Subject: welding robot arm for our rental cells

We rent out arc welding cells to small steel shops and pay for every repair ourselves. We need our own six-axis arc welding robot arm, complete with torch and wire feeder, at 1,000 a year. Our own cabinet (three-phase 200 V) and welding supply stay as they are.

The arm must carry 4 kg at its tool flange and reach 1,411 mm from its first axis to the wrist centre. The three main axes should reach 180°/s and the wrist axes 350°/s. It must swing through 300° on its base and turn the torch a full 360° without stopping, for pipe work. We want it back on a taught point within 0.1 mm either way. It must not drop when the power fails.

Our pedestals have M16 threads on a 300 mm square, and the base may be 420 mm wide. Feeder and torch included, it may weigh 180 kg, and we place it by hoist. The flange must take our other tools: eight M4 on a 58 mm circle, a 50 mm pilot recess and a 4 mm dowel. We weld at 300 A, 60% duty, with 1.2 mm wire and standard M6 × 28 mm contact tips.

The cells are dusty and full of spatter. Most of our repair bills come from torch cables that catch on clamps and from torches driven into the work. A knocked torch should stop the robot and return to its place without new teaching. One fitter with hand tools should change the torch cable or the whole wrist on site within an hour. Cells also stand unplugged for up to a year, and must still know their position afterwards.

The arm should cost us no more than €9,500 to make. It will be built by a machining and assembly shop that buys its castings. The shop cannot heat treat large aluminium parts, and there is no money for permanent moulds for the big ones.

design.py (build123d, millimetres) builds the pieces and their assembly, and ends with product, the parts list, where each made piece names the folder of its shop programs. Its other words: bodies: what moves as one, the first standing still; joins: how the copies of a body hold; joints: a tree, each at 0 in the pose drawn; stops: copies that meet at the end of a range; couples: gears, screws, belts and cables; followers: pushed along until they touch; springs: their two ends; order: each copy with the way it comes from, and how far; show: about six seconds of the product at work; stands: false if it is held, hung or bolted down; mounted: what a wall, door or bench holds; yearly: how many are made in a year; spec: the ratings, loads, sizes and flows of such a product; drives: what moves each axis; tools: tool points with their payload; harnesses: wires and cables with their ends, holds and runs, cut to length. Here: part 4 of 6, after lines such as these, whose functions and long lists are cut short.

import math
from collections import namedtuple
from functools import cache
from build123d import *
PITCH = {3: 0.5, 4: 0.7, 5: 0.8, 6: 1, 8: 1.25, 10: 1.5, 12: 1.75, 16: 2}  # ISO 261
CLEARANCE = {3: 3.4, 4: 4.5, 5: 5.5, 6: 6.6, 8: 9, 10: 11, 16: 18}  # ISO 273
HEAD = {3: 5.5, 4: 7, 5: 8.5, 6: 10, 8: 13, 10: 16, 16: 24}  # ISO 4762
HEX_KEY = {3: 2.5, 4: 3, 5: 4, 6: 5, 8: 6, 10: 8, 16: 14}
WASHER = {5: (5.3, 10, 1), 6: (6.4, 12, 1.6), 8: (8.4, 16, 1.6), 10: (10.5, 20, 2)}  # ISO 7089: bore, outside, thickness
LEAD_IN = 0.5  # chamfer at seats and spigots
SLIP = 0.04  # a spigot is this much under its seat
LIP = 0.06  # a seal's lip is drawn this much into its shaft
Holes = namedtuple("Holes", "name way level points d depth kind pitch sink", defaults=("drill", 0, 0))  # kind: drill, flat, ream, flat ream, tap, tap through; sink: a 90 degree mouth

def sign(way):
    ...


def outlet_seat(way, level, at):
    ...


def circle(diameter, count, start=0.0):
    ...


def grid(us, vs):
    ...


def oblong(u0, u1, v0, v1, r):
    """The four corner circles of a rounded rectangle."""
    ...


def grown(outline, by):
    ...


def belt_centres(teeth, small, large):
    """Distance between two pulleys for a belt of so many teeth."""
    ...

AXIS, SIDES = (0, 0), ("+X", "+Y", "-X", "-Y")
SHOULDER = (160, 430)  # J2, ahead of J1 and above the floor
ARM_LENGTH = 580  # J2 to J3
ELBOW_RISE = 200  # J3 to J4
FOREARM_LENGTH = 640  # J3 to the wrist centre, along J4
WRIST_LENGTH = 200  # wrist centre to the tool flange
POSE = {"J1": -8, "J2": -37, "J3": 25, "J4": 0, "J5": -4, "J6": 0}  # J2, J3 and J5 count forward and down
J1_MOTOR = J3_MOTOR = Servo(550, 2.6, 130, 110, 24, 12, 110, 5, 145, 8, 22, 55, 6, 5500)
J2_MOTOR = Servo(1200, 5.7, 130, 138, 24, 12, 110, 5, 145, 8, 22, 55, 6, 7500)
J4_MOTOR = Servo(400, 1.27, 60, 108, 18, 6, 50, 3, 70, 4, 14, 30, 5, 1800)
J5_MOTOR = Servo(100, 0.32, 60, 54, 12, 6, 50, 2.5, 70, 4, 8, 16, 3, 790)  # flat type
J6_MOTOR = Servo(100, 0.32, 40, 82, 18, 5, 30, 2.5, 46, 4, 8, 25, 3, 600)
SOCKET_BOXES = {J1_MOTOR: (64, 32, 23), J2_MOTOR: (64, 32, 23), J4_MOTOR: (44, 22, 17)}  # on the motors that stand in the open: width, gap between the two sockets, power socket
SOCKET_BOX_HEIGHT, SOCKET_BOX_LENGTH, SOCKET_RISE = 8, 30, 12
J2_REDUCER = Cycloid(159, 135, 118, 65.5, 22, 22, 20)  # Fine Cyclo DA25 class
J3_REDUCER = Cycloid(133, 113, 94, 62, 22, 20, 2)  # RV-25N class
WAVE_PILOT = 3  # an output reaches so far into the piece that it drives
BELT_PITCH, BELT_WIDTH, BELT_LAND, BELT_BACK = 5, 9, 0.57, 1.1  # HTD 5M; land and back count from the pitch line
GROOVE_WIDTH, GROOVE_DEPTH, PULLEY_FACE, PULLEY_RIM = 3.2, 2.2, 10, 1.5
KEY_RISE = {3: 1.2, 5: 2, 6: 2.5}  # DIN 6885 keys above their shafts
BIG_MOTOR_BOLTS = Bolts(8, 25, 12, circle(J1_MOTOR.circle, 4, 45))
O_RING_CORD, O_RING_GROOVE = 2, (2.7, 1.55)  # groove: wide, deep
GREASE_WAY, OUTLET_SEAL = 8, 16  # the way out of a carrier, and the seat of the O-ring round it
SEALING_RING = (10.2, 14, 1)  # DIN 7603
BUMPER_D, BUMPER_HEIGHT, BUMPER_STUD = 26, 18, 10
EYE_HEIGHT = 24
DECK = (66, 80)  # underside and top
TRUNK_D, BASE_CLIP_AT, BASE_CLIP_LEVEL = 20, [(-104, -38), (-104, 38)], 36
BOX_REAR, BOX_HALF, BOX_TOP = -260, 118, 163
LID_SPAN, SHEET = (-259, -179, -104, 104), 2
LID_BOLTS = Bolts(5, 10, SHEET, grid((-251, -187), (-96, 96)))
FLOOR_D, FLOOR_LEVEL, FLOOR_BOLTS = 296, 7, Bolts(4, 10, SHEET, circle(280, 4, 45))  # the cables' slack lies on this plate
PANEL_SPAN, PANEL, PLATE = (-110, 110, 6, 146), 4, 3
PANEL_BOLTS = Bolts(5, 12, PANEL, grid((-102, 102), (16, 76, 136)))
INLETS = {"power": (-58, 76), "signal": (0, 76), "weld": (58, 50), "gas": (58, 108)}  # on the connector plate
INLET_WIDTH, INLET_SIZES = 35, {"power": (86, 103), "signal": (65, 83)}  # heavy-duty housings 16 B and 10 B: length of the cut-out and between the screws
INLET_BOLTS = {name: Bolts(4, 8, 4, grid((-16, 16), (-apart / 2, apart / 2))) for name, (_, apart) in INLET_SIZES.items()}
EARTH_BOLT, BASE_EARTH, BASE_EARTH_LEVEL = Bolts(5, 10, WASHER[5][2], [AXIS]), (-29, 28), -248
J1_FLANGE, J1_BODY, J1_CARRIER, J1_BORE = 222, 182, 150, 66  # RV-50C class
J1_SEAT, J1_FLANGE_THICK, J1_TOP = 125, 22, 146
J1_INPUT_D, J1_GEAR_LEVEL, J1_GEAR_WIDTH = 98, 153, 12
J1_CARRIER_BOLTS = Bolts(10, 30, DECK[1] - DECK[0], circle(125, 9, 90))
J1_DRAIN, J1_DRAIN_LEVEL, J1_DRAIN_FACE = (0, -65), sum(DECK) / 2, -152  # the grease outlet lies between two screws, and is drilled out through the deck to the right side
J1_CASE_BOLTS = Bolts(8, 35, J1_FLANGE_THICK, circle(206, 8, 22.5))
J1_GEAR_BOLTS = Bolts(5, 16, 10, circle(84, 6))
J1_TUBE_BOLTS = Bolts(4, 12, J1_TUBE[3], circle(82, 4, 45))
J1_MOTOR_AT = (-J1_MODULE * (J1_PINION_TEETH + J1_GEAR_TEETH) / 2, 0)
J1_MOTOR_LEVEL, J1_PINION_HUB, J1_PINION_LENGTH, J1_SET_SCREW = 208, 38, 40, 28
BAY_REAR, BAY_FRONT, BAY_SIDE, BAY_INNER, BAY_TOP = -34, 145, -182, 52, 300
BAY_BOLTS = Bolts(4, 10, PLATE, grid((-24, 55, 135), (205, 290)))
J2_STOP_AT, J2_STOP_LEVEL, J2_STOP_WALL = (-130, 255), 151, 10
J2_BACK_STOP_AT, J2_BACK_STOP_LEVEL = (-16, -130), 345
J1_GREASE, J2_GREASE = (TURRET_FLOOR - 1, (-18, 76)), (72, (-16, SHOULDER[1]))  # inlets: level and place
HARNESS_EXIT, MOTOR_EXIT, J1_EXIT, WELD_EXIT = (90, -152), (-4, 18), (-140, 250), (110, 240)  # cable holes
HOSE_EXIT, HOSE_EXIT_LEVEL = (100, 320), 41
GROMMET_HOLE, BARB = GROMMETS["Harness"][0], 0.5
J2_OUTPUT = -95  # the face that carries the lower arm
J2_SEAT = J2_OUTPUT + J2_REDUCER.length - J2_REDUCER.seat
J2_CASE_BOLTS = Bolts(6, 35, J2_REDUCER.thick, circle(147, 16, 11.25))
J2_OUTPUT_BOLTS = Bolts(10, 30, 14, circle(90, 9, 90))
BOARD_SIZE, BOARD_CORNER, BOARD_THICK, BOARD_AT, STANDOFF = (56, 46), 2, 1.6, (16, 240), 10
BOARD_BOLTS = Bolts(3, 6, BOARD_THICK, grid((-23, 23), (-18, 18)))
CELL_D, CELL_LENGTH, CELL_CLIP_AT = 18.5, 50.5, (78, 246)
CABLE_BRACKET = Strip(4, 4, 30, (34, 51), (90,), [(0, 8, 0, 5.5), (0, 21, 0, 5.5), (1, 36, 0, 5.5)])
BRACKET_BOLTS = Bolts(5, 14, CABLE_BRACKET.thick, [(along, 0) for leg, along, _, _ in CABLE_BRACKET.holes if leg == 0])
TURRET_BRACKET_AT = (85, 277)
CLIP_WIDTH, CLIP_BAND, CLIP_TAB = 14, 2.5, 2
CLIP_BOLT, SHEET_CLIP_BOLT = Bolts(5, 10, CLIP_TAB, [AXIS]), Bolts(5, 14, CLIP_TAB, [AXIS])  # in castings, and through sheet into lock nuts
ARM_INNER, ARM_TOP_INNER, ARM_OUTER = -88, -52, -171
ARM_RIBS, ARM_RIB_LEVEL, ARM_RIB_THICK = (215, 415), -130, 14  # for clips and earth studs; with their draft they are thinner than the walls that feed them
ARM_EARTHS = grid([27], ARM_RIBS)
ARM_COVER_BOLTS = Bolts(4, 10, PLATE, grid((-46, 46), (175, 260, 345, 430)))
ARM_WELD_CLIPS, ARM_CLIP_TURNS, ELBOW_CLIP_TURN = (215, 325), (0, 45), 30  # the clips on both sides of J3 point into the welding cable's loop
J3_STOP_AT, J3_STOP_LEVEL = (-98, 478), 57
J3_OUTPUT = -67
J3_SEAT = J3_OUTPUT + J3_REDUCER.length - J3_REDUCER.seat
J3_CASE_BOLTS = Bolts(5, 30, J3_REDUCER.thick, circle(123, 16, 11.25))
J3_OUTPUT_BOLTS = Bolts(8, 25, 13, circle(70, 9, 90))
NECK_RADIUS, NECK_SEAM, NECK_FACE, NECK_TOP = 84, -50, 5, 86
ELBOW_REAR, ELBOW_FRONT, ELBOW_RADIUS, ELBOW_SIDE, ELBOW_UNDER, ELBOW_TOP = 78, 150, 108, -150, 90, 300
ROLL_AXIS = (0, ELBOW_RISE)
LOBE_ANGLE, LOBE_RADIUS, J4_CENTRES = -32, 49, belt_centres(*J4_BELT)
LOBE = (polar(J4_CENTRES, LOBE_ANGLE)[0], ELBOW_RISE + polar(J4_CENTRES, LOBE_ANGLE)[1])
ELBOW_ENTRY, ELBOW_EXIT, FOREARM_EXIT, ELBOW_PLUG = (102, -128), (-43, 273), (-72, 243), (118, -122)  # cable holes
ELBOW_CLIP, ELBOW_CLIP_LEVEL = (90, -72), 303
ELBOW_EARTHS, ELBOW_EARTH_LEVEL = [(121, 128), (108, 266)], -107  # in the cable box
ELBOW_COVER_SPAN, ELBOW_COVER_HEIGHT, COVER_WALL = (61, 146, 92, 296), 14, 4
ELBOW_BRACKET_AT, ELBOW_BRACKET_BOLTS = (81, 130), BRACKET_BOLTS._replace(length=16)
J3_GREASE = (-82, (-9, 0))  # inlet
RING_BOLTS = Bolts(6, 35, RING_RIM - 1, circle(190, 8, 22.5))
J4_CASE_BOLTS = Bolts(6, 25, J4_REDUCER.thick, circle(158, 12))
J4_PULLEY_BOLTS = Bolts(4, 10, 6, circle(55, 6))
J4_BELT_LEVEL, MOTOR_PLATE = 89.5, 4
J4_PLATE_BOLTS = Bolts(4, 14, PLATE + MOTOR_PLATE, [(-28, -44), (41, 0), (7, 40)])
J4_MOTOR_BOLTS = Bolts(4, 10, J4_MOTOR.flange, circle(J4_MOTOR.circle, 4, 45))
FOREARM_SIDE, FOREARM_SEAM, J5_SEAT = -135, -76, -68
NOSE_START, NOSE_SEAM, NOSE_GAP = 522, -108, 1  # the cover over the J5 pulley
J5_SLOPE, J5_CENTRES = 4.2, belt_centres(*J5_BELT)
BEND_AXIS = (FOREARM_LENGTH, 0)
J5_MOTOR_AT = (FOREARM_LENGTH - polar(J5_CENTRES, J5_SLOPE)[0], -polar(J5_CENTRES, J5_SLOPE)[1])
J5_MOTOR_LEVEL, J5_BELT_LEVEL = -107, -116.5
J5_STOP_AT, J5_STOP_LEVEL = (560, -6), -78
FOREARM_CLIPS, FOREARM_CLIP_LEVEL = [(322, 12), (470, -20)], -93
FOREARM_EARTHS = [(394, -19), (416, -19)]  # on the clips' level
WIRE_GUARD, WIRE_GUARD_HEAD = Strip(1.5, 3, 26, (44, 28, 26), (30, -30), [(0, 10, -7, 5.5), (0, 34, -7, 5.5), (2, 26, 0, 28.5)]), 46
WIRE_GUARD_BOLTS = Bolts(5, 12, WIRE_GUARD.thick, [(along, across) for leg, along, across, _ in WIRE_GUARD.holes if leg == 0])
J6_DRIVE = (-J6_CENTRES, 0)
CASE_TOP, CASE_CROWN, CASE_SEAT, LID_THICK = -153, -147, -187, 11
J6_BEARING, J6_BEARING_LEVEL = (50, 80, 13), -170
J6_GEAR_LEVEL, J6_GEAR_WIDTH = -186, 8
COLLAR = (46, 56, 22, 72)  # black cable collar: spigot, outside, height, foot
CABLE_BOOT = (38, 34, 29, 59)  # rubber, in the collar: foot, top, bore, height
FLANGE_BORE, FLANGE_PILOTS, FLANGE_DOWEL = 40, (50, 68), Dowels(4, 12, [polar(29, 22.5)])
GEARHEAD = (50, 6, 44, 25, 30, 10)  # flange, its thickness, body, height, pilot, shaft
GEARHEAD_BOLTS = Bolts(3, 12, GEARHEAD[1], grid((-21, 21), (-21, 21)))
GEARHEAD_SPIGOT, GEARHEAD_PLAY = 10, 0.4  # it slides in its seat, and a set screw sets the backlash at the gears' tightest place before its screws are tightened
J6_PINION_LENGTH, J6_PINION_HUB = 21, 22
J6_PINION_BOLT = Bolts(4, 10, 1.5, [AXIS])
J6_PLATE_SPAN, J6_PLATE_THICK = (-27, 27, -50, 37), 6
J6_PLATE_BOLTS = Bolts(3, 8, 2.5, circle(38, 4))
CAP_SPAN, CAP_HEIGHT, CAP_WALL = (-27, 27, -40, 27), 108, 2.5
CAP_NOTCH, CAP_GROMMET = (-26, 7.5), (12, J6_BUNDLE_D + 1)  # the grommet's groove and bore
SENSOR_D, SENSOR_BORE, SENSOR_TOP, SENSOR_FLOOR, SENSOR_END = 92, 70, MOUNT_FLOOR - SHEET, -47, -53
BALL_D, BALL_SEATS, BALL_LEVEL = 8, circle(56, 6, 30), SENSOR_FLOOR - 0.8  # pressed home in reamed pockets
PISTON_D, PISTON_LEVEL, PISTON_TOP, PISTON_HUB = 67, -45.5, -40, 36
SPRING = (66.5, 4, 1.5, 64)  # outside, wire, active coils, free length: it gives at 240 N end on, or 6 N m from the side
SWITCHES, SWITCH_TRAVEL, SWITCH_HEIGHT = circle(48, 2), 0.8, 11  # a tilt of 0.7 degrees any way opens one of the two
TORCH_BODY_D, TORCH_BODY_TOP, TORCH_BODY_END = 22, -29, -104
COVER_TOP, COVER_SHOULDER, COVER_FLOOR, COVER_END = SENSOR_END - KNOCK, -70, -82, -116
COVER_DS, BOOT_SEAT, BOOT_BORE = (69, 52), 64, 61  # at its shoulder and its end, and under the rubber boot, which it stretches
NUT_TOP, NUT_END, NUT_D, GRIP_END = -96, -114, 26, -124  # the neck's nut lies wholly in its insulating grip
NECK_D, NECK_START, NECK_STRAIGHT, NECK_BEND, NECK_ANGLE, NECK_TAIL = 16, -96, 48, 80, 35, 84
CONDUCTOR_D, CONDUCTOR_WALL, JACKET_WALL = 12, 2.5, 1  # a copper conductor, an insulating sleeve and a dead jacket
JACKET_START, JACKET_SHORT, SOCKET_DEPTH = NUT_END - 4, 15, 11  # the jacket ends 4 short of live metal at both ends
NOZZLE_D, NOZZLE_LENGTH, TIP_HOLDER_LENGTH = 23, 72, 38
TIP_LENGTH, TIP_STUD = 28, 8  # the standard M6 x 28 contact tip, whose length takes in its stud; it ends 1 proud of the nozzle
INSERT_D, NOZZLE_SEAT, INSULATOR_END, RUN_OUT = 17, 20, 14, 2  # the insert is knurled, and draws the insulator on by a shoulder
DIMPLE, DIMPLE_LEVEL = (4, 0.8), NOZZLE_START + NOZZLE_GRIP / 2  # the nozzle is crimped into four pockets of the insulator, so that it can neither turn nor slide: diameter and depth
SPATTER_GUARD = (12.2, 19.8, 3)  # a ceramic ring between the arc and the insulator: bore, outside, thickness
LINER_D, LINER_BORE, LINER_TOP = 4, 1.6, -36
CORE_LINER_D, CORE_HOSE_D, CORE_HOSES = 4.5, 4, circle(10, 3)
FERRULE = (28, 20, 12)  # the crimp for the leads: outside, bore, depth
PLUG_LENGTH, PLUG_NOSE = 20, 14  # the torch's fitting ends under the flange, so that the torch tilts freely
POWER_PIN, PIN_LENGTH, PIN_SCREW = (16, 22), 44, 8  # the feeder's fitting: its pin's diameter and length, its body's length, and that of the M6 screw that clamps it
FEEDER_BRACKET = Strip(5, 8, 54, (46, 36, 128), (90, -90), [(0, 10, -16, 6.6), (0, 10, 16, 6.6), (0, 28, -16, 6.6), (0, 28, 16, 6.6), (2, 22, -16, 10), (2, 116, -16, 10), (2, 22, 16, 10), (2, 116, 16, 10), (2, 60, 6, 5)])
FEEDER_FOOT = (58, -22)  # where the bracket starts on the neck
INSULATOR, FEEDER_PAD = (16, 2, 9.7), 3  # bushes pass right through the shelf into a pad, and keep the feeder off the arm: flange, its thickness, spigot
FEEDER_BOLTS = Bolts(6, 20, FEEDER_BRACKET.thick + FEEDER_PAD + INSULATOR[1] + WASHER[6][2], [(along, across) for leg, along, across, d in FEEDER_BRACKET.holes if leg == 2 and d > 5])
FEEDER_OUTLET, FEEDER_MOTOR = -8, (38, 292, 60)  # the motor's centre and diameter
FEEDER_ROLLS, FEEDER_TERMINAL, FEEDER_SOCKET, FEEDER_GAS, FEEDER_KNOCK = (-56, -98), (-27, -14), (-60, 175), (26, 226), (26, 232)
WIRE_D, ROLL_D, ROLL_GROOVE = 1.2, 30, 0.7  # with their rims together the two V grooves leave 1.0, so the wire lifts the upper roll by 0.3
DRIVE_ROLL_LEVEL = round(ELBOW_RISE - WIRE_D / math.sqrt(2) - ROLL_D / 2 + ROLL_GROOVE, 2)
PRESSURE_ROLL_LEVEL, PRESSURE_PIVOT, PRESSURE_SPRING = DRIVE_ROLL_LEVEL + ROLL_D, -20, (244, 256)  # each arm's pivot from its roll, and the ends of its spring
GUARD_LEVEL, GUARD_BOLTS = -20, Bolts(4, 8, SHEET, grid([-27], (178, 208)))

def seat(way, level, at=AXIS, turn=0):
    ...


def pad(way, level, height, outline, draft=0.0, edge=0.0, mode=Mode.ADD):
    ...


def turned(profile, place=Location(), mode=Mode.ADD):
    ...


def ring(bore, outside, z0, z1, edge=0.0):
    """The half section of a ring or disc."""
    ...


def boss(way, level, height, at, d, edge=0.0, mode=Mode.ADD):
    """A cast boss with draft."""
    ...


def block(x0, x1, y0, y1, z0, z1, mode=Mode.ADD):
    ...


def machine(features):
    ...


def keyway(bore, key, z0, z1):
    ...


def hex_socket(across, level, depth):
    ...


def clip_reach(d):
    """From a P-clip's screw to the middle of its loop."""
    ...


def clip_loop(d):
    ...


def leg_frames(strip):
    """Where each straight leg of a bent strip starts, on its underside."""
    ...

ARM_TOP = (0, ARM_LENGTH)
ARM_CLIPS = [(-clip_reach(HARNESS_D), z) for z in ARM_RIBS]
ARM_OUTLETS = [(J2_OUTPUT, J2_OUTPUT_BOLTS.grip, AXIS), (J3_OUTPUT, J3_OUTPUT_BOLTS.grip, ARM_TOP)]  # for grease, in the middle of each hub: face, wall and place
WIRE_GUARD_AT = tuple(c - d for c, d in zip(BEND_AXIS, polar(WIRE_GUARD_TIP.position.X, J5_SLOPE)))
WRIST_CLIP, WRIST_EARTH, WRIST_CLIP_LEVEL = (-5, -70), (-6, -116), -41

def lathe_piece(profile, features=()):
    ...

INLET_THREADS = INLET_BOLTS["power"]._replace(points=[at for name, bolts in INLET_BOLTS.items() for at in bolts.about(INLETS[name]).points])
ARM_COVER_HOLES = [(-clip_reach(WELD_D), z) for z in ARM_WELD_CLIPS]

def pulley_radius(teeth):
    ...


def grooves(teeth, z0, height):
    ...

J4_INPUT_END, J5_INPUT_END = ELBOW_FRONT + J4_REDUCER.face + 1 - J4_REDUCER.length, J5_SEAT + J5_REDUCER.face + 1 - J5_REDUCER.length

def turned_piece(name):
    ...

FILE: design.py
def make_neck_end():
    return turned_piece("neck end")


def make_nozzle_insert():
    return turned_piece("nozzle insert")


def make_body_nut():
    return turned_piece("body nut")


def make_neck_collar():
    return turned_piece("neck collar")


@cache
def make_feeder_insulator():
    return turned_piece("feeder insulator")


def make_neck_nut():
    return turned_piece("neck nut")


def make_tip_holder():
    return turned_piece("tip holder")


def make_nozzle_insulator():
    return turned_piece("nozzle insulator")


def make_gas_nozzle():
    """As crimped: a punch drives the wall into each pocket of the insulator."""
    r, deep = DIMPLE[0] / 2, DIMPLE[1]
    with BuildPart() as part:
        add(turned_piece("gas nozzle"))
        for way in SIDES:
            place = seat(way, 0, (0, DIMPLE_LEVEL))
            turned(ring(0, 2 * r - 0.1, NOZZLE_SEAT / 2 - deep + 0.1, NOZZLE_SEAT / 2 + 0.3), place)
            turned([(0, NOZZLE_D / 2 - deep), (r - 0.6, NOZZLE_D / 2 - deep), (r + 0.2, NOZZLE_D / 2 + 0.1), (0, NOZZLE_D / 2 + 0.1)], place, Mode.SUBTRACT)
    return part.part


NECK_END = Pos(-NECK_BEND, 0, NECK_START - NECK_STRAIGHT) * Rot(0, NECK_ANGLE, 0) * Pos(NECK_BEND, 0, -NECK_TAIL) * Rot(0, 180, 0)


def swan_neck(outside, bore, top, beyond=0):
    """A tube along the neck's centre line, from a level to so far past the neck's end."""
    tip = (NECK_END * Pos(0, 0, beyond)).position
    with BuildPart() as part:
        with BuildLine(Plane.XZ):
            Line((0, top), (0, NECK_START - NECK_STRAIGHT))
            bend = JernArc((0, NECK_START - NECK_STRAIGHT), (0, -1), NECK_BEND, -NECK_ANGLE)
            Line(bend @ 1, (tip.X, tip.Z))
        with BuildSketch(Plane.XY.offset(top)):
            Circle(outside / 2)
            Circle(bore / 2, mode=Mode.SUBTRACT)
        sweep()
    return part.part


def make_torch_neck():
    return swan_neck(CONDUCTOR_D, CONDUCTOR_D - 2 * CONDUCTOR_WALL, NECK_START)


def make_neck_jacket():
    return swan_neck(NECK_D, NECK_D - 2 * JACKET_WALL, JACKET_START, -JACKET_SHORT)


def make_sensor_spring():
    return lathe_piece(ring(SPRING[0] - 2 * SPRING[1], SPRING[0], 0, SENSOR_TOP - PISTON_TOP))


# ---------------------------------------------------------------- bought: servo motors, with the flange on level 0 and the shaft below it
def servo_levels(m):
    """Where the rotor ends, the brake starts and the brake ends."""
    return 0.62 * m.length, 0.62 * m.length + 6, m.length - 2


def servo_sockets(m):
    """Mouth and way out of the power and of the encoder socket."""
    if m.frame > 100:
        return [((m.frame / 2 + SOCKET_BOX_HEIGHT + SOCKET_RISE, side * SOCKET_BOXES[m][1] / 2, m.length - 32), "+X") for side in (-1, 1)]
    if m is J4_MOTOR:
        return [((m.frame / 2 + 11, side * SOCKET_BOXES[m][1] / 2, m.length - 30), "+Z") for side in (-1, 1)]
    if m is J5_MOTOR:
        return [((m.frame / 2 + 1, y, 28), "+X") for y in (-14, 2)]
    return [((m.frame / 2 + 6, y, m.length - 22), "-Z") for y in (-8, 8)]


@cache
def make_servo_case(m):
    half, big = m.frame / 2, m.frame > 100
    rotor_end, brake_start, brake_end = servo_levels(m)
    with BuildPart() as part:
        with BuildSketch():
            Rectangle(m.frame, m.frame)
            chamfer(vertices(), 0.08 * m.frame if big else 1)
        extrude(amount=m.length)
        with BuildSketch(Plane.XY.offset(m.flange)):  # flutes over the screws
            with PolarLocations(m.circle / 2 + 4, 4, 45):
                Circle(HEAD[m.screw] / 2 + (8 if big else 4.5))
        extrude(amount=m.length, mode=Mode.SUBTRACT)
        if big:
            for z in (m.flange + 8, rotor_end + 3, m.length - 12):  # seams of the end shields
                with BuildSketch(Plane.XY.offset(z)):
                    Rectangle(m.frame + 2, m.frame + 2)
                    Rectangle(m.frame - 1.6, m.frame - 1.6, mode=Mode.SUBTRACT)
                extrude(amount=1, mode=Mode.SUBTRACT)
        if m in SOCKET_BOXES:
            (wide, _, power), level = SOCKET_BOXES[m], servo_sockets(m)[0][0][2]
            high, top = (SOCKET_BOX_HEIGHT, level + SOCKET_BOX_LENGTH / 2) if big else (22, level - SOCKET_RISE)
            block(half - 2, half + high, -wide / 2, wide / 2, top - SOCKET_BOX_LENGTH, top)
            for (at, way), d in zip(servo_sockets(m), (power, 12)):
                turned(ring(0, d, -SOCKET_RISE, 0), Pos(at) * seat(way, 0))
        elif m is J5_MOTOR:
            block(half - 2, half + 1, -21, 9, 22, 34)
        else:
            block(half - 1, half + 11, -12, 12, m.length - 22, m.length - 6)
        boss("+Z", m.length, m.cap, AXIS, 116 if big else 36, 8 if big else 2)  # encoder cap
        pilot, (wide, deep) = (m.pilot - SLIP) / 2, O_RING_GROOVE
        groove = [(pilot, -1 - wide), (pilot - deep, -1 - wide), (pilot - deep, -1), (pilot, -1)] * big
        turned([(0, -m.spigot), (pilot, -m.spigot, LEAD_IN), *groove, (pilot, 0), (0, 0)])
        journal, room = m.shaft / 2 + 0.02, 0.3 * m.frame
        turned([(0, -m.spigot), (journal, -m.spigot), (journal, m.flange), (room, m.flange), (room, rotor_end + 1), (journal, rotor_end + 1), (journal, brake_start), (room, brake_start),
                (room, brake_end), (min(room, 0.25 * m.frame), brake_end), (min(room, 0.25 * m.frame), m.length + m.cap - 3), (0, m.length + m.cap - 3)], mode=Mode.SUBTRACT)
        machine([Holes("screw holes", "+Z", m.flange, circle(m.circle, 4, 45), CLEARANCE[m.screw], m.flange)])
    return part.part


@cache
def make_servo_rotor(m):
    r, drum, end = m.shaft / 2 - 0.01, 0.3 * m.frame - 0.5, servo_levels(m)[0]
    with BuildPart() as part:
        turned([(0, -m.reach), (r, -m.reach, LEAD_IN), (r, m.flange + 0.1), (drum, m.flange + 0.1), (drum, end + 0.9), (r, end + 0.9), (r, m.length + m.cap - 5), (0, m.length + m.cap - 5)])
        block(0, m.shaft / 2 + KEY_RISE[m.key], 0.01 - m.key / 2, m.key / 2 - 0.01, 1 - m.reach, -0.25 * m.reach)  # key
    return part.part


@cache
def make_servo_brake(m):
    return lathe_piece(ring(m.shaft + 1, 0.6 * m.frame, *servo_levels(m)[1:]))


@cache
def make_servo_encoder(m):
    return lathe_piece(ring(m.shaft + 1, 0.5 * m.frame, m.length - 2, m.length + m.cap - 4))


# ---------------------------------------------------------------- bought: reducers and bearings
def make_j1_case():
    r, (wide, deep) = (J1_BODY - SLIP) / 2, O_RING_GROOVE
    low, groove = J1_SEAT - J1_FLANGE_THICK, J1_SEAT + 8
    outside = [(88, DECK[1] + 5), (88, low), (J1_FLANGE / 2, low, 1), (J1_FLANGE / 2, J1_SEAT, 1), (r, J1_SEAT), (r, groove), (r - deep, groove), (r - deep, groove + wide), (r, groove + wide), (r, J1_TOP, 1)]
    race = J1_CARRIER / 2 + 0.05
    inside = [(race, J1_TOP), (race, J1_SEAT + 0.05), (race + 8, J1_SEAT + 0.05), (race + 8, low - 0.05), (race, low - 0.05), (race, DECK[1] + 5)]
    return lathe_piece(outside + inside, [J1_CASE_BOLTS.through("-Z", J1_SEAT)])


J1_CARRIER_THREADS, J1_INPUT_THREADS = J1_CARRIER_BOLTS.tapped("-Z", DECK[1]), J1_GEAR_BOLTS.tapped("+Z", J1_GEAR_LEVEL + 2, 8)


def make_j1_carrier():
    r, low = (J1_CARRIER - SLIP) / 2, J1_SEAT - J1_FLANGE_THICK
    gaps = Holes("grease way", "+Z", J1_TOP, [J1_DRAIN], GREASE_WAY, J1_TOP - DECK[1])
    return lathe_piece([(r, DECK[1], LEAD_IN), (r, low), (r + 8, low), (r + 8, J1_SEAT), (r, J1_SEAT), (r, J1_TOP), (42.05, J1_TOP), (42.05, J1_SEAT + 12), (46.05, J1_SEAT + 12), (46.05, J1_SEAT), (J1_BORE / 2, J1_SEAT), (J1_BORE / 2, DECK[1], 1)], [J1_CARRIER_THREADS, gaps, outlet_seat("-Z", DECK[1], J1_DRAIN)])


def make_j1_input():
    r, top = (J1_INPUT_D - SLIP) / 2, J1_GEAR_LEVEL + 2
    return lathe_piece([(46, J1_SEAT + 0.1), (46, J1_SEAT + 11.9), (42, J1_SEAT + 11.9), (42, top - 8), (r, top - 8), (r, top, LEAD_IN), (J1_BORE / 2 + 1, top), (J1_BORE / 2 + 1, J1_SEAT + 0.1)], [J1_INPUT_THREADS])


def make_cycloid_case(unit, bolts):
    """Level 0 is the motor's end."""
    r, race, top, (wide, deep) = (unit.body - SLIP) / 2, unit.output / 2 + 0.05, unit.seat + unit.thick, O_RING_GROOVE
    outside = [(r, 4, 1), (r, 12), (r - deep, 12), (r - deep, 12 + wide), (r, 12 + wide), (r, unit.seat), (unit.flange / 2, unit.seat), (unit.flange / 2, top), (r, top), (r, unit.length - 5)]
    inside = [(race, unit.length - 5), (race, top + 0.05), (race + 5, top + 0.05), (race + 5, unit.seat - 0.05), (race, unit.seat - 0.05), (race, 4)]
    return lathe_piece(outside + inside, [bolts.through("+Z", unit.seat)])


def make_cycloid_carrier(unit, bolts):
    r, top, floor, ways = (unit.output - SLIP) / 2, unit.seat + unit.thick, unit.length - 6, circle(51, 2)
    outside = [(r, 0), (r, unit.seat), (r + 5, unit.seat), (r + 5, top), (r, top), (r, unit.length, LEAD_IN)]
    with BuildPart() as part:
        turned(outside + [(GREASE_WAY / 2, unit.length), (GREASE_WAY / 2, floor), (20.05, floor), (20.05, floor - 10), (17.05, floor - 10), (17.05, 0)])
        pad("+Z", floor - 1, 4, [(*at, GREASE_WAY / 2 + 0.5) for at in ways], mode=Mode.SUBTRACT)
        machine([bolts.tapped("+Z", unit.length), Holes("grease ways", "-Z", 0, ways, GREASE_WAY, floor)])
    return part.part


def make_cycloid_input(unit):
    with BuildPart() as part:
        turned([(17, -unit.tail), (17, unit.length - 15.9), (20, unit.length - 15.9), (20, unit.length - 6.1), (0, unit.length - 6.1), (0, 48), (J2_MOTOR.shaft / 2, 48), (J2_MOTOR.shaft / 2, -unit.tail, 1)])
        keyway(J2_MOTOR.shaft, J2_MOTOR.key, -unit.tail, 48)
    return part.part


def make_wave_housing(unit, bolts):
    """Level 0 is the flange's seat, and the output looks up."""
    r, nose = (unit.body - SLIP) / 2, unit.face - WAVE_PILOT - 1
    outside = [(r, -unit.depth, 0.8), (r, 0), (unit.flange / 2, 0), (unit.flange / 2, unit.thick, LEAD_IN), (r, unit.thick), (r, nose, 0.8)]
    inside = [(unit.output / 2 + 0.1, nose), (unit.output / 2 + 0.1, 2), (unit.shaft / 2 + 0.1, 2), (unit.shaft / 2 + 0.1, -unit.depth)]
    return lathe_piece(outside + inside, [bolts.through("+Z", 0)])


def make_wave_output(unit, bolts):
    bore, pilot, nose = unit.shaft / 2 + 0.45, (unit.pilot - SLIP) / 2, unit.face - WAVE_PILOT - 1
    profile = [(bore, 2.1), (unit.output / 2, 2.1), (unit.output / 2, nose), (pilot, nose), (pilot, unit.face, LEAD_IN), (bore, unit.face)]
    return lathe_piece(profile, [bolts.tapped("+Z", unit.face), unit.dowel.reamed("+Z", unit.face)])


def wave_input_threads(unit, bolts):
    return Holes("pulley threads", "-Z", unit.face + 1 - unit.length, bolts.points, bolts.m, 5.5, "tap through", PITCH[bolts.m])


def make_wave_input(unit, bolts):
    low, hub = unit.face + 1 - unit.length, (unit.hub - SLIP) / 2
    outside = [(hub, low, LEAD_IN), (hub, -unit.depth - 0.4), (unit.shaft / 2, -unit.depth - 0.4), (unit.shaft / 2, unit.face + 1, LEAD_IN)]
    return lathe_piece(outside + [(unit.bore / 2, unit.face + 1), (unit.bore / 2, low)], [wave_input_threads(unit, bolts)])


GEARHEAD_THREADS = J6_PLATE_BOLTS.tapped("+Z", GEARHEAD[3])
GEARHEAD_END = J6_GEAR_LEVEL - CASE_TOP + 0.5
GEARHEAD_SHAFT_THREAD = J6_PINION_BOLT.tapped("-Z", GEARHEAD_END)


def make_gearhead_case():
    flange, thick, body, height, pilot, _ = GEARHEAD
    with BuildPart() as part:
        pad("+Z", 0, thick, oblong(-flange / 2, flange / 2, -flange / 2, flange / 2, 3))
        turned([(0, -GEARHEAD_SPIGOT), ((pilot - SLIP) / 2, -GEARHEAD_SPIGOT, LEAD_IN), ((pilot - SLIP) / 2, 1), (body / 2, 1), (body / 2, height), ((pilot - SLIP) / 2, height), ((pilot - SLIP) / 2, height + 2, LEAD_IN), (0, height + 2)])
        turned([(0, -GEARHEAD_SPIGOT), (9.05, -GEARHEAD_SPIGOT), (9.05, 0.95), (14, 0.95), (14, height - 3), (9, height - 3), (9, height + 2), (0, height + 2)], mode=Mode.SUBTRACT)
        machine([GEARHEAD_BOLTS.through("+Z", 0), GEARHEAD_THREADS])
    return part.part


def make_gearhead_output():
    shoulder, r = GEARHEAD_END - 0.5 + J6_PINION_LENGTH, GEARHEAD[5] / 2 - 0.01
    with BuildPart() as part:
        turned([(0, GEARHEAD_END), (r, GEARHEAD_END, LEAD_IN), (r, shoulder), (9, shoulder), (9, 1), (13.9, 1), (13.9, 21.9), (13, 21.9), (13, 4), (0, 4)])
        block(3, r + KEY_RISE[3], -1.49, 1.49, GEARHEAD_END + 1, shoulder - 2)  # key
        machine([GEARHEAD_SHAFT_THREAD])
    return part.part


def make_gearhead_input():
    with BuildPart() as part:
        turned([(J6_MOTOR.shaft / 2, 4.1), (8, 4.1), (8, 15), (12.9, 15), (12.9, 21.9), (J6_MOTOR.shaft / 2, 21.9, LEAD_IN)])
        keyway(J6_MOTOR.shaft, J6_MOTOR.key, 6, 22)
    return part.part


def make_bearing_ring(outer):
    bore, outside, width = J6_BEARING
    mid, play = (bore + outside) / 4, 0.03 if outer else -0.03
    race = [(mid + play - 2, 0), (mid + play - 2, 3), (mid + play + 1.5, width / 2), (mid + play - 2, width - 3), (mid + play - 2, width)]
    edge = (outside if outer else bore) / 2
    return lathe_piece(race + [(edge, width, LEAD_IN), (edge, 0, LEAD_IN)])


def make_lip_seal(bore, outside, width):
    r, rim = bore / 2 - LIP / 2, outside / 2
    return lathe_piece([(r + 1.5, 0), (rim, 0), (rim, width, LEAD_IN), (rim - 2, width), (rim - 2, 2), (r + 3, 2), (r + 3, width - 1), (r + 1, width - 1), (r, width - 2.5)])


@cache
def make_o_ring(bore):
    """As it sits, squeezed between its groove and the bore."""
    deep = O_RING_GROOVE[1] + SLIP / 2
    with BuildPart() as part:
        Torus(bore / 2 - deep + O_RING_CORD / 2, O_RING_CORD / 2)
    return part.part


@cache
def make_face_o_ring(outside):
    """Squeezed between a face and the floor of its seat."""
    with BuildPart() as part:
        Torus((outside - O_RING_CORD) / 2, O_RING_CORD / 2)
    return part.part


# ---------------------------------------------------------------- bought: belts and motor pulleys
def make_belt(teeth, small, large):
    """The large pulley turns about the origin and the small one lies on x; the teeth are left off."""
    wheels = [(*AXIS, pulley_radius(large)), (belt_centres(teeth, small, large), 0, pulley_radius(small))]
    with BuildPart() as part:
        pad("+Z", -BELT_WIDTH / 2, BELT_WIDTH, grown(wheels, BELT_LAND + BELT_BACK))
        pad("+Z", -BELT_WIDTH / 2, BELT_WIDTH, wheels, mode=Mode.SUBTRACT)
    return part.part


def pulley_screw_thread(teeth, m):
    return Holes("set screw thread", "+X", pulley_radius(teeth), [AXIS], 4, pulley_radius(teeth) - m.shaft / 2, "tap through", PITCH[4])


def make_motor_pulley(teeth, m):
    """That of J4 is open at its tip, so that it slides into the belt; the reducer's pulley guides the belt's other edge."""
    r, face, bore = pulley_radius(teeth), PULLEY_FACE / 2, m.shaft / 2
    tip = [(bore, -face, LEAD_IN)] if m is J4_MOTOR else [(bore, -face - PULLEY_RIM, LEAD_IN), (r + 2.5, -face - PULLEY_RIM), (r + 2.5, -face)]
    with BuildPart() as part:
        turned([*tip, (r, -face), (r, face), (r + 2.5, face), (r + 2.5, face + PULLEY_RIM), (bore, face + PULLEY_RIM, LEAD_IN)])
        grooves(teeth, -face, PULLEY_FACE)
        keyway(m.shaft, m.key, -10, 10)
        machine([pulley_screw_thread(teeth, m)])
    return part.part


# ---------------------------------------------------------------- bought: fasteners and fittings
@cache
def make_screw(m, length):
    with BuildPart() as part:
        turned([(0, -length), (m / 2, -length, 0.1 * m), (m / 2, 0), (HEAD[m] / 2, 0), (HEAD[m] / 2, m, 0.1 * m), (0, m)])
        hex_socket(HEX_KEY[m], m, 0.55 * m)
    return part.part


@cache
def make_set_screw(m, length):
    with BuildPart() as part:
        turned([(0, -length), (m / 2, -length, 0.1 * m), (m / 2, 0), (0, 0)])
        hex_socket(m / 2, 0, 2)
    return part.part


@cache
def make_washer(m):
    return lathe_piece(ring(*WASHER[m][:2], 0, WASHER[m][2]))


@cache
def make_nut(height, flats):
    with BuildPart() as part:
        with BuildSketch():
            RegularPolygon(4, 6, major_radius=False)
            Circle(2.5, mode=Mode.SUBTRACT)
        extrude(amount=flats)
        turned(ring(5, 7.6, 0, height))
    return part.part


def make_end_washer():
    return lathe_piece(ring(4.3, 16, 0, J6_PINION_BOLT.grip))


@cache
def make_dowel(d, length):
    return lathe_piece(ring(0, d, 0, length, d / 10))  # ISO 2338


def make_grease_nipple():
    with BuildPart() as part:
        with BuildSketch():
            RegularPolygon(3.5, 6, major_radius=False)  # DIN 71412 A M6
        extrude(amount=3)
        turned([(0, -5.5), (3, -5.5, LEAD_IN), (3, 3), (2, 5.5), (3.25, 8), (2, 10.5), (0, 10.5)])
    return part.part


@cache
def make_ball():
    with BuildPart() as part:
        Sphere(BALL_D / 2)
    return part.part


def make_battery():
    return lathe_piece(ring(0, CELL_D, -CELL_LENGTH / 2, CELL_LENGTH / 2, 1))


def barbs(hole):
    """A rubber shank with two barbed ribs, which are drawn into the hole's wall."""
    r = hole / 2
    return [(r - LEAD_IN, -8), (r + BARB, -5.5), (r, -5.5), (r + BARB, -PLATE), (r, -PLATE), (r, 0)]


def make_blanking_plug():
    return lathe_piece([(0, -8), *barbs(26), (16, 0), (16, 6, 2), (0, 6)])


@cache
def make_sealing_ring():
    return lathe_piece(ring(*SEALING_RING[:2], 0, SEALING_RING[2]))


@cache
def make_screw_plug():
    with BuildPart() as part:
        turned([(0, -8), (5, -8, LEAD_IN), (5, 0), (7, 0), (7, 3, LEAD_IN), (0, 3)])  # DIN 908 M10 x 1
        hex_socket(5, 3, 5)
    return part.part


@cache
def make_bumper(m=6, stud=BUMPER_STUD):
    with BuildPart() as part:
        turned([(0, -stud), (m / 2, -stud, LEAD_IN), (m / 2, 0), (BUMPER_D / 2, 0), (BUMPER_D / 2, BUMPER_HEIGHT, 2), (5, BUMPER_HEIGHT), (5, BUMPER_HEIGHT - 6), (0, BUMPER_HEIGHT - 6)])
        hex_socket(5, BUMPER_HEIGHT - 6, 3)
    return part.part


@cache
def make_eye_bolt():
    with BuildPart() as part:
        turned([(0, -17), (5, -17, 1), (5, 0), (12.5, 0), (11, 7), (0, 7)])  # DIN 580 M10
        with Locations(Pos(0, 0, EYE_HEIGHT) * Rot(0, 90, 0)):
            Torus(17.5, 5)
    return part.part


@cache
def make_cable_bush(hole, bore):
    return lathe_piece([(bore / 2, -8, 1), *barbs(hole), (hole / 2 + 4, 0), (hole / 2 + 4, 4, 1.5), (bore / 2, 4, 1.5)])


@cache
def make_p_clip(d):
    """The screw stands on the origin, and the cable runs along y."""
    with BuildPart() as part:
        pad("+Z", 0, CLIP_TAB, oblong(-6, clip_reach(d), -CLIP_WIDTH / 2 + 1, CLIP_WIDTH / 2 - 1, 3))
        loop = clip_loop(d)
        turned(ring(0, d + 2 * CLIP_BAND, -CLIP_WIDTH / 2, CLIP_WIDTH / 2), loop)
        turned(ring(0, d, -CLIP_WIDTH, CLIP_WIDTH), loop, Mode.SUBTRACT)
        machine([CLIP_BOLT.through("+Z", 0)])
    return part.part


@cache
def make_standoff():
    with BuildPart() as part:
        with BuildSketch():
            RegularPolygon(2.75, 6, major_radius=False)
            Circle(1.5, mode=Mode.SUBTRACT)
        extrude(amount=STANDOFF)
        turned(ring(0, 3, -PLATE, 3))
    return part.part


def make_inlet_socket(name):
    w, (h, apart) = INLET_WIDTH, INLET_SIZES[name]
    with BuildPart() as part:
        pad("+Z", 0, INLET_BOLTS[name].grip, oblong(-21.5, 21.5, -apart / 2 - 5, apart / 2 + 5, 4))  # bulkhead housing
        pad("+Z", 0, 28, oblong(-21, 21, 5.5 - apart / 2, apart / 2 - 5.5, 4), edge=1)
        pad("-Z", 0, 12, oblong(0.5 - w / 2, w / 2 - 0.5, 0.5 - h / 2, h / 2 - 0.5, 3))
        pad("-Z", 28, 12, oblong(-17, 17, 0.5 - h / 2, h / 2 - 0.5, 2), mode=Mode.SUBTRACT)
        rows = range(-30, 31, 12) if name == "power" else range(-24, 25, 8)
        machine([INLET_BOLTS[name].through("+Z", 0), Holes("contacts", "+Z", 16, grid(range(-10, 11, 4), rows), 2, 6)])
    return part.part


def make_bulkhead(hole, bore, length, closed=False):
    """A feed-through with its collar outside the plate and its nut inside."""
    r, floor = hole / 2 - 0.2, [(bore / 2, 0), (0, 0), (0, -PANEL - 14)] if closed else [(bore / 2, -PANEL - 14)]
    return lathe_piece([(r, -PANEL - 14), (r, 0), (r + 5, 0), (r + 5, 6, 1), (r + 2, 6), (r + 2, length, 1), (bore / 2, length), *floor])


def make_bulkhead_nut(hole):
    with BuildPart() as part:
        with BuildSketch():
            RegularPolygon(hole / 2 + 3, 6, major_radius=False)
            Circle(hole / 2 - 0.2, mode=Mode.SUBTRACT)
        extrude(amount=5)
    return part.part


# ---------------------------------------------------------------- bought: welding gear
def make_contact_tip():
    tip = TIP_LENGTH - TIP_STUD
    return lathe_piece([(0.7, -TIP_STUD), (3, -TIP_STUD, LEAD_IN), (3, 0), (4, 0), (4, tip - 9), (2.5, tip), (0.7, tip)])


def make_spatter_guard():
    return lathe_piece(ring(*SPATTER_GUARD[:2], 0, SPATTER_GUARD[2]))


def make_neck_liner():
    """It guides the wire from the torch plug to the contact tip, and the gas flows round it."""
    return swan_neck(LINER_D, LINER_BORE, LINER_TOP, TIP_HOLDER_LENGTH - TIP_STUD)


def make_neck_sleeve():
    return swan_neck(NECK_D - 2 * JACKET_WALL - 0.1, CONDUCTOR_D + 0.1, NUT_END, -SOCKET_DEPTH)


def make_cap_grommet():
    """It slides into the cap's notch, and the motor plate shuts it in."""
    (groove, bore), flange, inside = (d / 2 for d in CAP_GROMMET), CAP_NOTCH[1], -CAP_WALL - 0.3
    return lathe_piece([(bore, inside - 1.5), (flange, inside - 1.5, 0.5), (flange, inside), (groove, inside), (groove, 0), (flange, 0), (flange, 2, 1), (bore, 2)])


def make_sensor_boot():
    """It is stretched over the torch cover, and its lip bears under the housing."""
    r = BOOT_BORE / 2
    outside = [(COVER_DS[0] / 2, COVER_SHOULDER), (36, COVER_TOP), (32.5, SENSOR_END - 3), (35, SENSOR_END)]
    return lathe_piece([(r, COVER_SHOULDER), *outside, *[(radius - 1.5, z) for radius, z in outside[:0:-1]], (r, COVER_TOP - 4)])


def make_cable_boot():
    (foot, top, bore, height), r = CABLE_BOOT, FLANGE_BORE / 2 + 0.7
    return lathe_piece([(r, 10, 1), (r, COLLAR[2]), (foot / 2, COLLAR[2] + 2), (top / 2 - 1, height - 8), (top / 2, height - 7), (top / 2, height, 1), (bore / 2, height, 1), (bore / 2, height - 15), (r - 2.5, 10)])


@cache
def make_knock_switch():
    """It is screwed down until the sensor's floor presses its plunger in, and locked; it opens as the piston lifts."""
    top = PISTON_TOP + SWITCH_HEIGHT
    return lathe_piece([(0, PISTON_TOP + 3), (1.03, PISTON_TOP + 3), (1.03, PISTON_LEVEL), (2.5, PISTON_LEVEL), (2.5, PISTON_TOP + 5), (3.5, PISTON_TOP + 5), (3.5, top), (0, top)])


@cache
def make_knock_plunger():
    return lathe_piece(ring(0, 2, SENSOR_FLOOR, PISTON_TOP + 1 + SWITCH_TRAVEL, 0.3))


HOSE_SOCKETS = Holes("hose sockets", "+Z", PLUG_LENGTH - FERRULE[2], CORE_HOSES, CORE_HOSE_D, PLUG_LENGTH - FERRULE[2] - 1)


def cable_fitting(d, nose, length, depth):
    """The half section of an end of the torch cable, from its shoulder on level 0: crimp, gas chamber and liner seat lie on one axis."""
    r, bore, floor, liner = FERRULE[0] / 2, FERRULE[1] / 2, length - depth, CORE_LINER_D / 2 + 0.05
    outside = [(d / 2, -nose, 1), (d / 2, 0), (r, 0), (r, length, LEAD_IN)]
    return outside + [(bore, length, 2), (bore, floor), (liner, floor), (liner, 2), (6, 2), (6, -1), (liner, -1), (liner, -5), (1, -5)]

def make_torch_plug():
    """It screws into the torch body and takes the neck's liner."""
    liner, stop = LINER_D / 2 + 0.05, LINER_TOP - TORCH_BODY_TOP
    profile = cable_fitting(16, PLUG_NOSE, PLUG_LENGTH, FERRULE[2]) + [(1, stop), (liner, stop), (liner, -PLUG_NOSE, LEAD_IN)]
    return lathe_piece(profile, [HOSE_SOCKETS, Holes("gas ways", "-Z", -PLUG_NOSE, circle(9, 4), 2.5, PLUG_NOSE)])


def make_power_pin():
    """The gas comes in by a groove round it, at any angle; its long body holds the cable ahead of the crimp."""
    d, nose = POWER_PIN
    with BuildPart() as part:
        turned(cable_fitting(d - SLIP, nose, PIN_LENGTH, PIN_LENGTH - PLUG_LENGTH + FERRULE[2]) + [(1, -nose, 1)])
        turned(ring(d - 3, d, -16, -12), mode=Mode.SUBTRACT)
        machine([HOSE_SOCKETS, Holes("gas ways", "+Z", 0, circle(8, 2, 90), 3.2, 16), *[Holes("gas hole", way, sign(way) * d / 2, [(0, -14)], 3, 4) for way in ("+Y", "-Y")]])
    return part.part


FEEDER_PLACE = Pos(*FEEDER_FOOT, NECK_TOP) * Rot(0, 0, 180)
SHELF = (FEEDER_PLACE * leg_frames(FEEDER_BRACKET)[2] * Pos(0, 0, FEEDER_BRACKET.thick + FEEDER_PAD)).position
FEEDER_SCREWS = FEEDER_BOLTS.about((SHELF.X, SHELF.Y), 180)
FEEDER_THREADS, GUARD_THREADS = FEEDER_SCREWS.tapped("-Z", SHELF.Z), GUARD_BOLTS.tapped("-Y", GUARD_LEVEL)
ROLL_THREADS = Holes("roll threads", "-Y", 8, grid(FEEDER_ROLLS, [DRIVE_ROLL_LEVEL]), 6, 12, "tap", PITCH[6])
PIN_THREAD = Holes("clamp screw thread", "-Y", -17, [(FEEDER_OUTLET - 6, ELBOW_RISE)], 6, 10, "tap through", PITCH[6])
PRESSURE_THREAD = ROLL_THREADS._replace(points=[AXIS], kind="tap through")


def make_wire_feeder():
    with BuildPart() as part:
        pad("+Z", SHELF.Z, 18, oblong(-136, -20, -46, 40, 5))
        pad("+Y", 8, 32, oblong(-132, -22, SHELF.Z + 5, 262, 8), edge=3)
        block(-34, -20, GUARD_LEVEL, 10, SHELF.Z + 5, 232)  # shrouded outlet block, which takes the welding current, and the gas from the valve
        turned(ring(0, 34, 0, 12, 1), seat("+X", FEEDER_OUTLET - 12, ROLL_AXIS))
        turned(ring(4, 20, 0, 32, 1), seat("-X", -124, ROLL_AXIS))  # insulated coupling for the conduit from the reel
        pad("+Y", 7, 13.5, oblong(-123.5, -38, PRESSURE_ROLL_LEVEL - 10, PRESSURE_SPRING[0] + 4, 2), mode=Mode.SUBTRACT)  # room for the pressure arms
        for x in FEEDER_ROLLS:  # pivots and pressure adjusters
            turned(ring(0, 4.96, 8, 22), seat("+Y", 0, (x + PRESSURE_PIVOT, PRESSURE_ROLL_LEVEL)))
            block(x - 8, x + 8, -10, 10, PRESSURE_SPRING[1], 262)
            turned(ring(0, 20, 261, 296, 2), Pos(x, -3, 0))
        turned(ring(0, 28, -14, 8, 1), seat("+Z", 232, FEEDER_TERMINAL))
        turned(ring(0, 17, 0, 10), seat("+Y", 40, FEEDER_SOCKET))
        turned(ring(0, 18, 0, 22, 1), seat("-X", -132, FEEDER_GAS))  # gas valve
        y, z, d = FEEDER_MOTOR
        pad("-X", -62, 52, oblong(y - 32, y + 34, 256, z + 34, 10), edge=4)  # worm gear case
        boss("+X", -62, 84, (y - 2, z + 2), d, 12)
        turned(ring(0, 8, -1, 7), seat("+X", -22, FEEDER_KNOCK))  # socket for the knock switches' pair
        machine([Holes("socket for the power pin", "+X", FEEDER_OUTLET, [ROLL_AXIS], POWER_PIN[0], POWER_PIN[1] + 0.5), Holes("way for the wire", "-X", -34, [ROLL_AXIS], 2, 4)])
        machine([FEEDER_THREADS, ROLL_THREADS, GUARD_THREADS, PIN_THREAD])
    return part.part


@cache
def make_feeder_roll():
    r = ROLL_D / 2
    return lathe_piece([(0, -10), (3, -10), (3, 0), (7, 0), (7, 2), (r, 2, 1), (r, 8 - ROLL_GROOVE), (r - ROLL_GROOVE, 8), (r, 8 + ROLL_GROOVE), (r, 14, 1), (5, 14), (5, 17), (0, 17)])


@cache
def make_pressure_arm():
    """Its roll stands on the origin, and its spring bears on the ledge over it."""
    ledge = PRESSURE_SPRING[0] - PRESSURE_ROLL_LEVEL
    with BuildPart() as part:
        pad("+Y", 8, 12, [(PRESSURE_PIVOT, 0, 5), (*AXIS, 8), (0, ledge - 8, 7)])
        block(-8, 8, -10, 20, ledge - 8, ledge)
        machine([PRESSURE_THREAD, Holes("pivot hole", "-Y", 8, [(PRESSURE_PIVOT, 0)], 5, 12)])
    return part.part


@cache
def make_pressure_spring():
    return lathe_piece(ring(7, 10, 0, PRESSURE_SPRING[1] - PRESSURE_SPRING[0]))


def make_feeder_guard():
    with BuildPart() as part:
        block(-124, -20, GUARD_LEVEL - SHEET, GUARD_LEVEL, SHELF.Z + 18.5, 234)
        block(-124, -34.5, GUARD_LEVEL, 7.5, SHELF.Z + 18.5, 234)
        block(-122, -34, GUARD_LEVEL, 8, SHELF.Z, 232, Mode.SUBTRACT)
        block(FEEDER_TERMINAL[0] - 15, -19, GUARD_LEVEL - SHEET, 8, 217, 235, Mode.SUBTRACT)  # notch for the terminal
        machine([GUARD_BOLTS.through("-Y", GUARD_LEVEL), Holes("way for the wire", "-X", -124, [ROLL_AXIS], 6, SHEET)])
    return part.part


# ---------------------------------------------------------------- where the links and their fittings stand
BASE = Rot(0, 0, -90)
TURRET = BASE * Rot(0, 0, POSE["J1"])
ARM = TURRET * Pos(SHOULDER[0], 0, SHOULDER[1]) * Rot(0, POSE["J2"], 0)
ELBOW = ARM * Pos(0, 0, ARM_LENGTH) * Rot(0, POSE["J3"], 0)
FOREARM = ELBOW * Pos(0, 0, ELBOW_RISE) * Rot(POSE["J4"], 0, 0)
WRIST = FOREARM * Pos(FOREARM_LENGTH, 0, 0) * Rot(0, POSE["J5"], 0)
TOOL = WRIST * Pos(0, 0, -WRIST_LENGTH) * Rot(0, 0, POSE["J6"])

J1_DRIVE_SEAT = TURRET * seat("+Z", J1_MOTOR_LEVEL, J1_MOTOR_AT)
J2_DRIVE_SEAT = TURRET * seat("+Y", 0, SHOULDER)
J3_DRIVE_SEAT = ELBOW * seat("+Y", NECK_FACE)
J4_PLATE_SEAT = ELBOW * seat("+X", ELBOW_REAR - PLATE - MOTOR_PLATE, LOBE, LOBE_ANGLE)
J4_DRIVE_SEAT = J4_PLATE_SEAT * Rot(0, 180, 0)
J5_DRIVE_SEAT = FOREARM * seat("+Y", J5_MOTOR_LEVEL, J5_MOTOR_AT)
GEARHEAD_SEAT = WRIST * seat("+Z", CASE_TOP, J6_DRIVE)
J6_DRIVE_SEAT = GEARHEAD_SEAT * Pos(0, 0, GEARHEAD[3] + J6_PLATE_THICK)
MOTORS = {  # each is turned so that its sockets face the harness
    "J1": (J1_MOTOR, J1_DRIVE_SEAT * Rot(0, 0, -90)), "J2": (J2_MOTOR, J2_DRIVE_SEAT * Rot(0, 0, 180)), "J3": (J3_MOTOR, J3_DRIVE_SEAT * Rot(0, 0, 180)),
    "J4": (J4_MOTOR, J4_DRIVE_SEAT * Rot(0, 0, -90)), "J5": (J5_MOTOR, J5_DRIVE_SEAT), "J6": (J6_MOTOR, J6_DRIVE_SEAT * Rot(0, 0, -90)),
}
J2_UNIT, J3_UNIT = (seat("-Y", face + unit.length) for face, unit in ((J2_OUTPUT, J2_REDUCER), (J3_OUTPUT, J3_REDUCER)))
J2_CASE, J4_UNIT, J5_UNIT = TURRET * Pos(SHOULDER[0], 0, SHOULDER[1]) * J2_UNIT, ELBOW * seat("+X", ELBOW_FRONT, ROLL_AXIS), FOREARM * seat("+Y", J5_SEAT, BEND_AXIS)
BELT_COVER_SEAT = ELBOW * seat("+X", ELBOW_REAR - PLATE, ROLL_AXIS, LOBE_ANGLE)
MOTOR_PULLEYS = [J4_DRIVE_SEAT * Pos(0, 0, ELBOW_REAR - PLATE - MOTOR_PLATE - J4_BELT_LEVEL), J5_DRIVE_SEAT * Pos(0, 0, J5_BELT_LEVEL - J5_MOTOR_LEVEL)]
INLET_SEATS = {name: BASE * seat("-X", BOX_REAR - PANEL, at) for name, at in INLETS.items()}
BOARD_SEAT = TURRET * seat("+Y", BAY_SIDE + STANDOFF, BOARD_AT)
BRACKET_SEATS = [TURRET * seat("-Y", BAY_SIDE - PLATE, TURRET_BRACKET_AT), ELBOW * seat("-Y", ELBOW_SIDE - ELBOW_COVER_HEIGHT, ELBOW_BRACKET_AT)]
BRACKET_TIP = leg_frames(CABLE_BRACKET)[1] * Pos(CABLE_BRACKET.holes[-1][1], 0, CABLE_BRACKET.thick)
WELD_CLIPS = [BRACKET_SEATS[0] * BRACKET_TIP * Rot(0, 0, -50), *[ARM * seat("-Y", ARM_OUTER - PLATE, *place) for place in zip(ARM_COVER_HOLES, ARM_CLIP_TURNS)],
              BRACKET_SEATS[1] * BRACKET_TIP * Rot(0, 0, ELBOW_CLIP_TURN), ELBOW * seat("+Z", ELBOW_CLIP_LEVEL, ELBOW_CLIP, 25)]
HARNESS_CLIPS = [ARM * seat("-Y", ARM_RIB_LEVEL, at) for at in ARM_CLIPS]
BUNDLE_CLIPS = [FOREARM * seat("-Y", FOREARM_CLIP_LEVEL, at, 90) for at in FOREARM_CLIPS] + [WRIST * seat("+Y", WRIST_CLIP_LEVEL, WRIST_CLIP)]
WIRE_GUARD_SEAT = FOREARM * seat("-Y", NOSE_SEAM, WIRE_GUARD_AT, J5_SLOPE)
WIRE_GUARD_FOOT, PULLEY_CLIP = (WIRE_GUARD_SEAT * seat("+Z", WIRE_GUARD.thick, at, 90) for at in WIRE_GUARD_BOLTS.points)
BASE_CLIPS = [BASE * seat("-Z", BASE_CLIP_LEVEL, at, math.copysign(90, at[1])) for at in BASE_CLIP_AT]
SHELF_CLIP = ELBOW * FEEDER_PLACE * leg_frames(FEEDER_BRACKET)[2] * seat("-Z", 0, FEEDER_BRACKET.holes[-1][1:3], -90)
CELL_CLIP = TURRET * seat("+Y", BAY_SIDE, CELL_CLIP_AT, 180)
LOCK_NUTS = [clip * seat("-Z", -sheet) for clip, sheet in zip(WELD_CLIPS, (CABLE_BRACKET.thick, PLATE, PLATE, CABLE_BRACKET.thick))] + [CELL_CLIP * Pos(0, 0, CLIP_TAB)]
LOCK_NUTS += [place * seat("-Z", -wall, at) for place, wall in zip(BRACKET_SEATS, (PLATE, COVER_WALL + 1)) for at in BRACKET_BOLTS.points]
EARTH_SEATS = {  # each cable lug lies along its seat's x
    "base earth": BASE * seat("-X", BASE_EARTH_LEVEL, BASE_EARTH, -90),
    "arm earth": ARM * seat("-Y", ARM_RIB_LEVEL, ARM_EARTHS[0], 90), "arm bond": ARM * seat("-Y", ARM_RIB_LEVEL, ARM_EARTHS[1], -90),
    "elbow earth": ELBOW * seat("-Y", ELBOW_EARTH_LEVEL, ELBOW_EARTHS[0], 90), "elbow bond": ELBOW * seat("-Y", ELBOW_EARTH_LEVEL, ELBOW_EARTHS[1], -110),
    "forearm earth": FOREARM * seat("-Y", FOREARM_CLIP_LEVEL, FOREARM_EARTHS[0], 150), "forearm bond": FOREARM * seat("-Y", FOREARM_CLIP_LEVEL, FOREARM_EARTHS[1]),
    "wrist earth": WRIST * seat("+Y", WRIST_CLIP_LEVEL, WRIST_EARTH, -90),
}
GROMMET_SEATS = {
    "Harness": [TURRET * seat("+Z", BAY_TOP, HARNESS_EXIT), ELBOW * seat("-Z", ELBOW_UNDER, ELBOW_ENTRY), ELBOW * seat("-X", ELBOW_REAR, ELBOW_EXIT)],
    "Welding cable": [TURRET * seat("-Y", BAY_SIDE - PLATE, WELD_EXIT)],
    "Motor lead": [TURRET * seat("-X", BAY_REAR, J1_EXIT), TURRET * seat("+Z", BAY_TOP, MOTOR_EXIT)],
    "Hose": [TURRET * seat("-X", HOSE_EXIT_LEVEL, HOSE_EXIT)],
    "Forearm lead": [ELBOW * seat("-X", ELBOW_REAR, FOREARM_EXIT)],
}
GREASE_PLUGS = [TURRET * seat("+Z", *J1_GREASE), TURRET * seat("-X", *J2_GREASE), ELBOW * seat("-X", *J3_GREASE),  # the three inlets, then the three outlets
                BASE * seat("-Y", J1_DRAIN_FACE, (0, J1_DRAIN_LEVEL)), *[ARM * seat("-Y", face - wall, at) for face, wall, at in ARM_OUTLETS]]
OUTLET_SEATS = [BASE * seat("-Z", DECK[1], J1_DRAIN), *[ARM * seat("+Y", face, at) for face, _, at in ARM_OUTLETS]]
BUMPERS = [TURRET * seat("+X", J2_STOP_LEVEL, J2_STOP_AT), ARM * seat("+X", J3_STOP_LEVEL, J3_STOP_AT), FOREARM * seat("+Y", J5_STOP_LEVEL + 1, J5_STOP_AT),
           TURRET * seat("+Z", J2_BACK_STOP_LEVEL, J2_BACK_STOP_AT)]
PRESSURE_SEATS = [ELBOW * Pos(x, 0, PRESSURE_ROLL_LEVEL) for x in FEEDER_ROLLS]
PIN_SEAT, PLUG_SEAT = ELBOW * seat("+X", FEEDER_OUTLET, ROLL_AXIS), TOOL * Pos(0, 0, TORCH_BODY_TOP)
GROOVE_MIDDLE = O_RING_GROOVE[0] / 2


def heads(frame, bolts, way, level):
    """A set of screws, and where each head bears above the joint face at level."""
    return bolts, [frame * seat(way, level + sign(way) * bolts.grip, at) for at in bolts.points]


SCREWS = {
    "Base lid screw": heads(BASE, LID_BOLTS, "+Z", BOX_TOP),
    "Floor plate screw": heads(BASE, FLOOR_BOLTS, "-Z", FLOOR_LEVEL),
    "Connector plate screw": heads(BASE, PANEL_BOLTS, "-X", BOX_REAR),
    "Inlet screw": heads(BASE, INLET_THREADS, "-X", BOX_REAR - PANEL),
    "J1 carrier screw": heads(BASE, J1_CARRIER_BOLTS, "-Z", DECK[1]),
    "J1 tube screw": heads(BASE, J1_TUBE_BOLTS, "-Z", DECK[0]),
    "J1 case screw": heads(TURRET, J1_CASE_BOLTS, "-Z", J1_SEAT),
    "J1 gear screw": heads(TURRET, J1_GEAR_BOLTS, "+Z", J1_GEAR_LEVEL + 2),
    "J1 motor screw": heads(J1_DRIVE_SEAT, BIG_MOTOR_BOLTS, "+Z", 0),
    "J2 case screw": heads(TURRET, J2_CASE_BOLTS.about(SHOULDER), "-Y", J2_SEAT),
    "J2 motor screw": heads(J2_DRIVE_SEAT, BIG_MOTOR_BOLTS, "+Z", 0),
    "Bay cover screw": heads(TURRET, BAY_BOLTS, "-Y", BAY_SIDE),
    "Board screw": heads(BOARD_SEAT, BOARD_BOLTS, "+Z", 0),
    "Turret bracket screw": heads(BRACKET_SEATS[0], BRACKET_BOLTS, "+Z", 0),
    "J2 output screw": heads(ARM, J2_OUTPUT_BOLTS, "-Y", J2_OUTPUT - WASHER[J2_OUTPUT_BOLTS.m][2]),
    "J3 output screw": heads(ARM, J3_OUTPUT_BOLTS.about(ARM_TOP), "-Y", J3_OUTPUT - WASHER[J3_OUTPUT_BOLTS.m][2]),
    "Arm cover screw": heads(ARM, ARM_COVER_BOLTS, "-Y", ARM_OUTER),
    "J3 case screw": heads(ELBOW, J3_CASE_BOLTS, "-Y", J3_SEAT),
    "J3 motor screw": heads(J3_DRIVE_SEAT, BIG_MOTOR_BOLTS, "+Z", 0),
    "J4 case screw": heads(J4_UNIT, J4_CASE_BOLTS, "+Z", 0),
    "J4 ring screw": heads(J4_UNIT, RING_BOLTS, "+Z", 0),
    "J4 pulley screw": heads(J4_UNIT, J4_PULLEY_BOLTS, "-Z", J4_INPUT_END - ELBOW_FRONT),
    "J4 plate screw": heads(J4_PLATE_SEAT, J4_PLATE_BOLTS, "-Z", J4_PLATE_BOLTS.grip),
    "J4 motor screw": heads(J4_DRIVE_SEAT, J4_MOTOR_BOLTS, "+Z", 0),
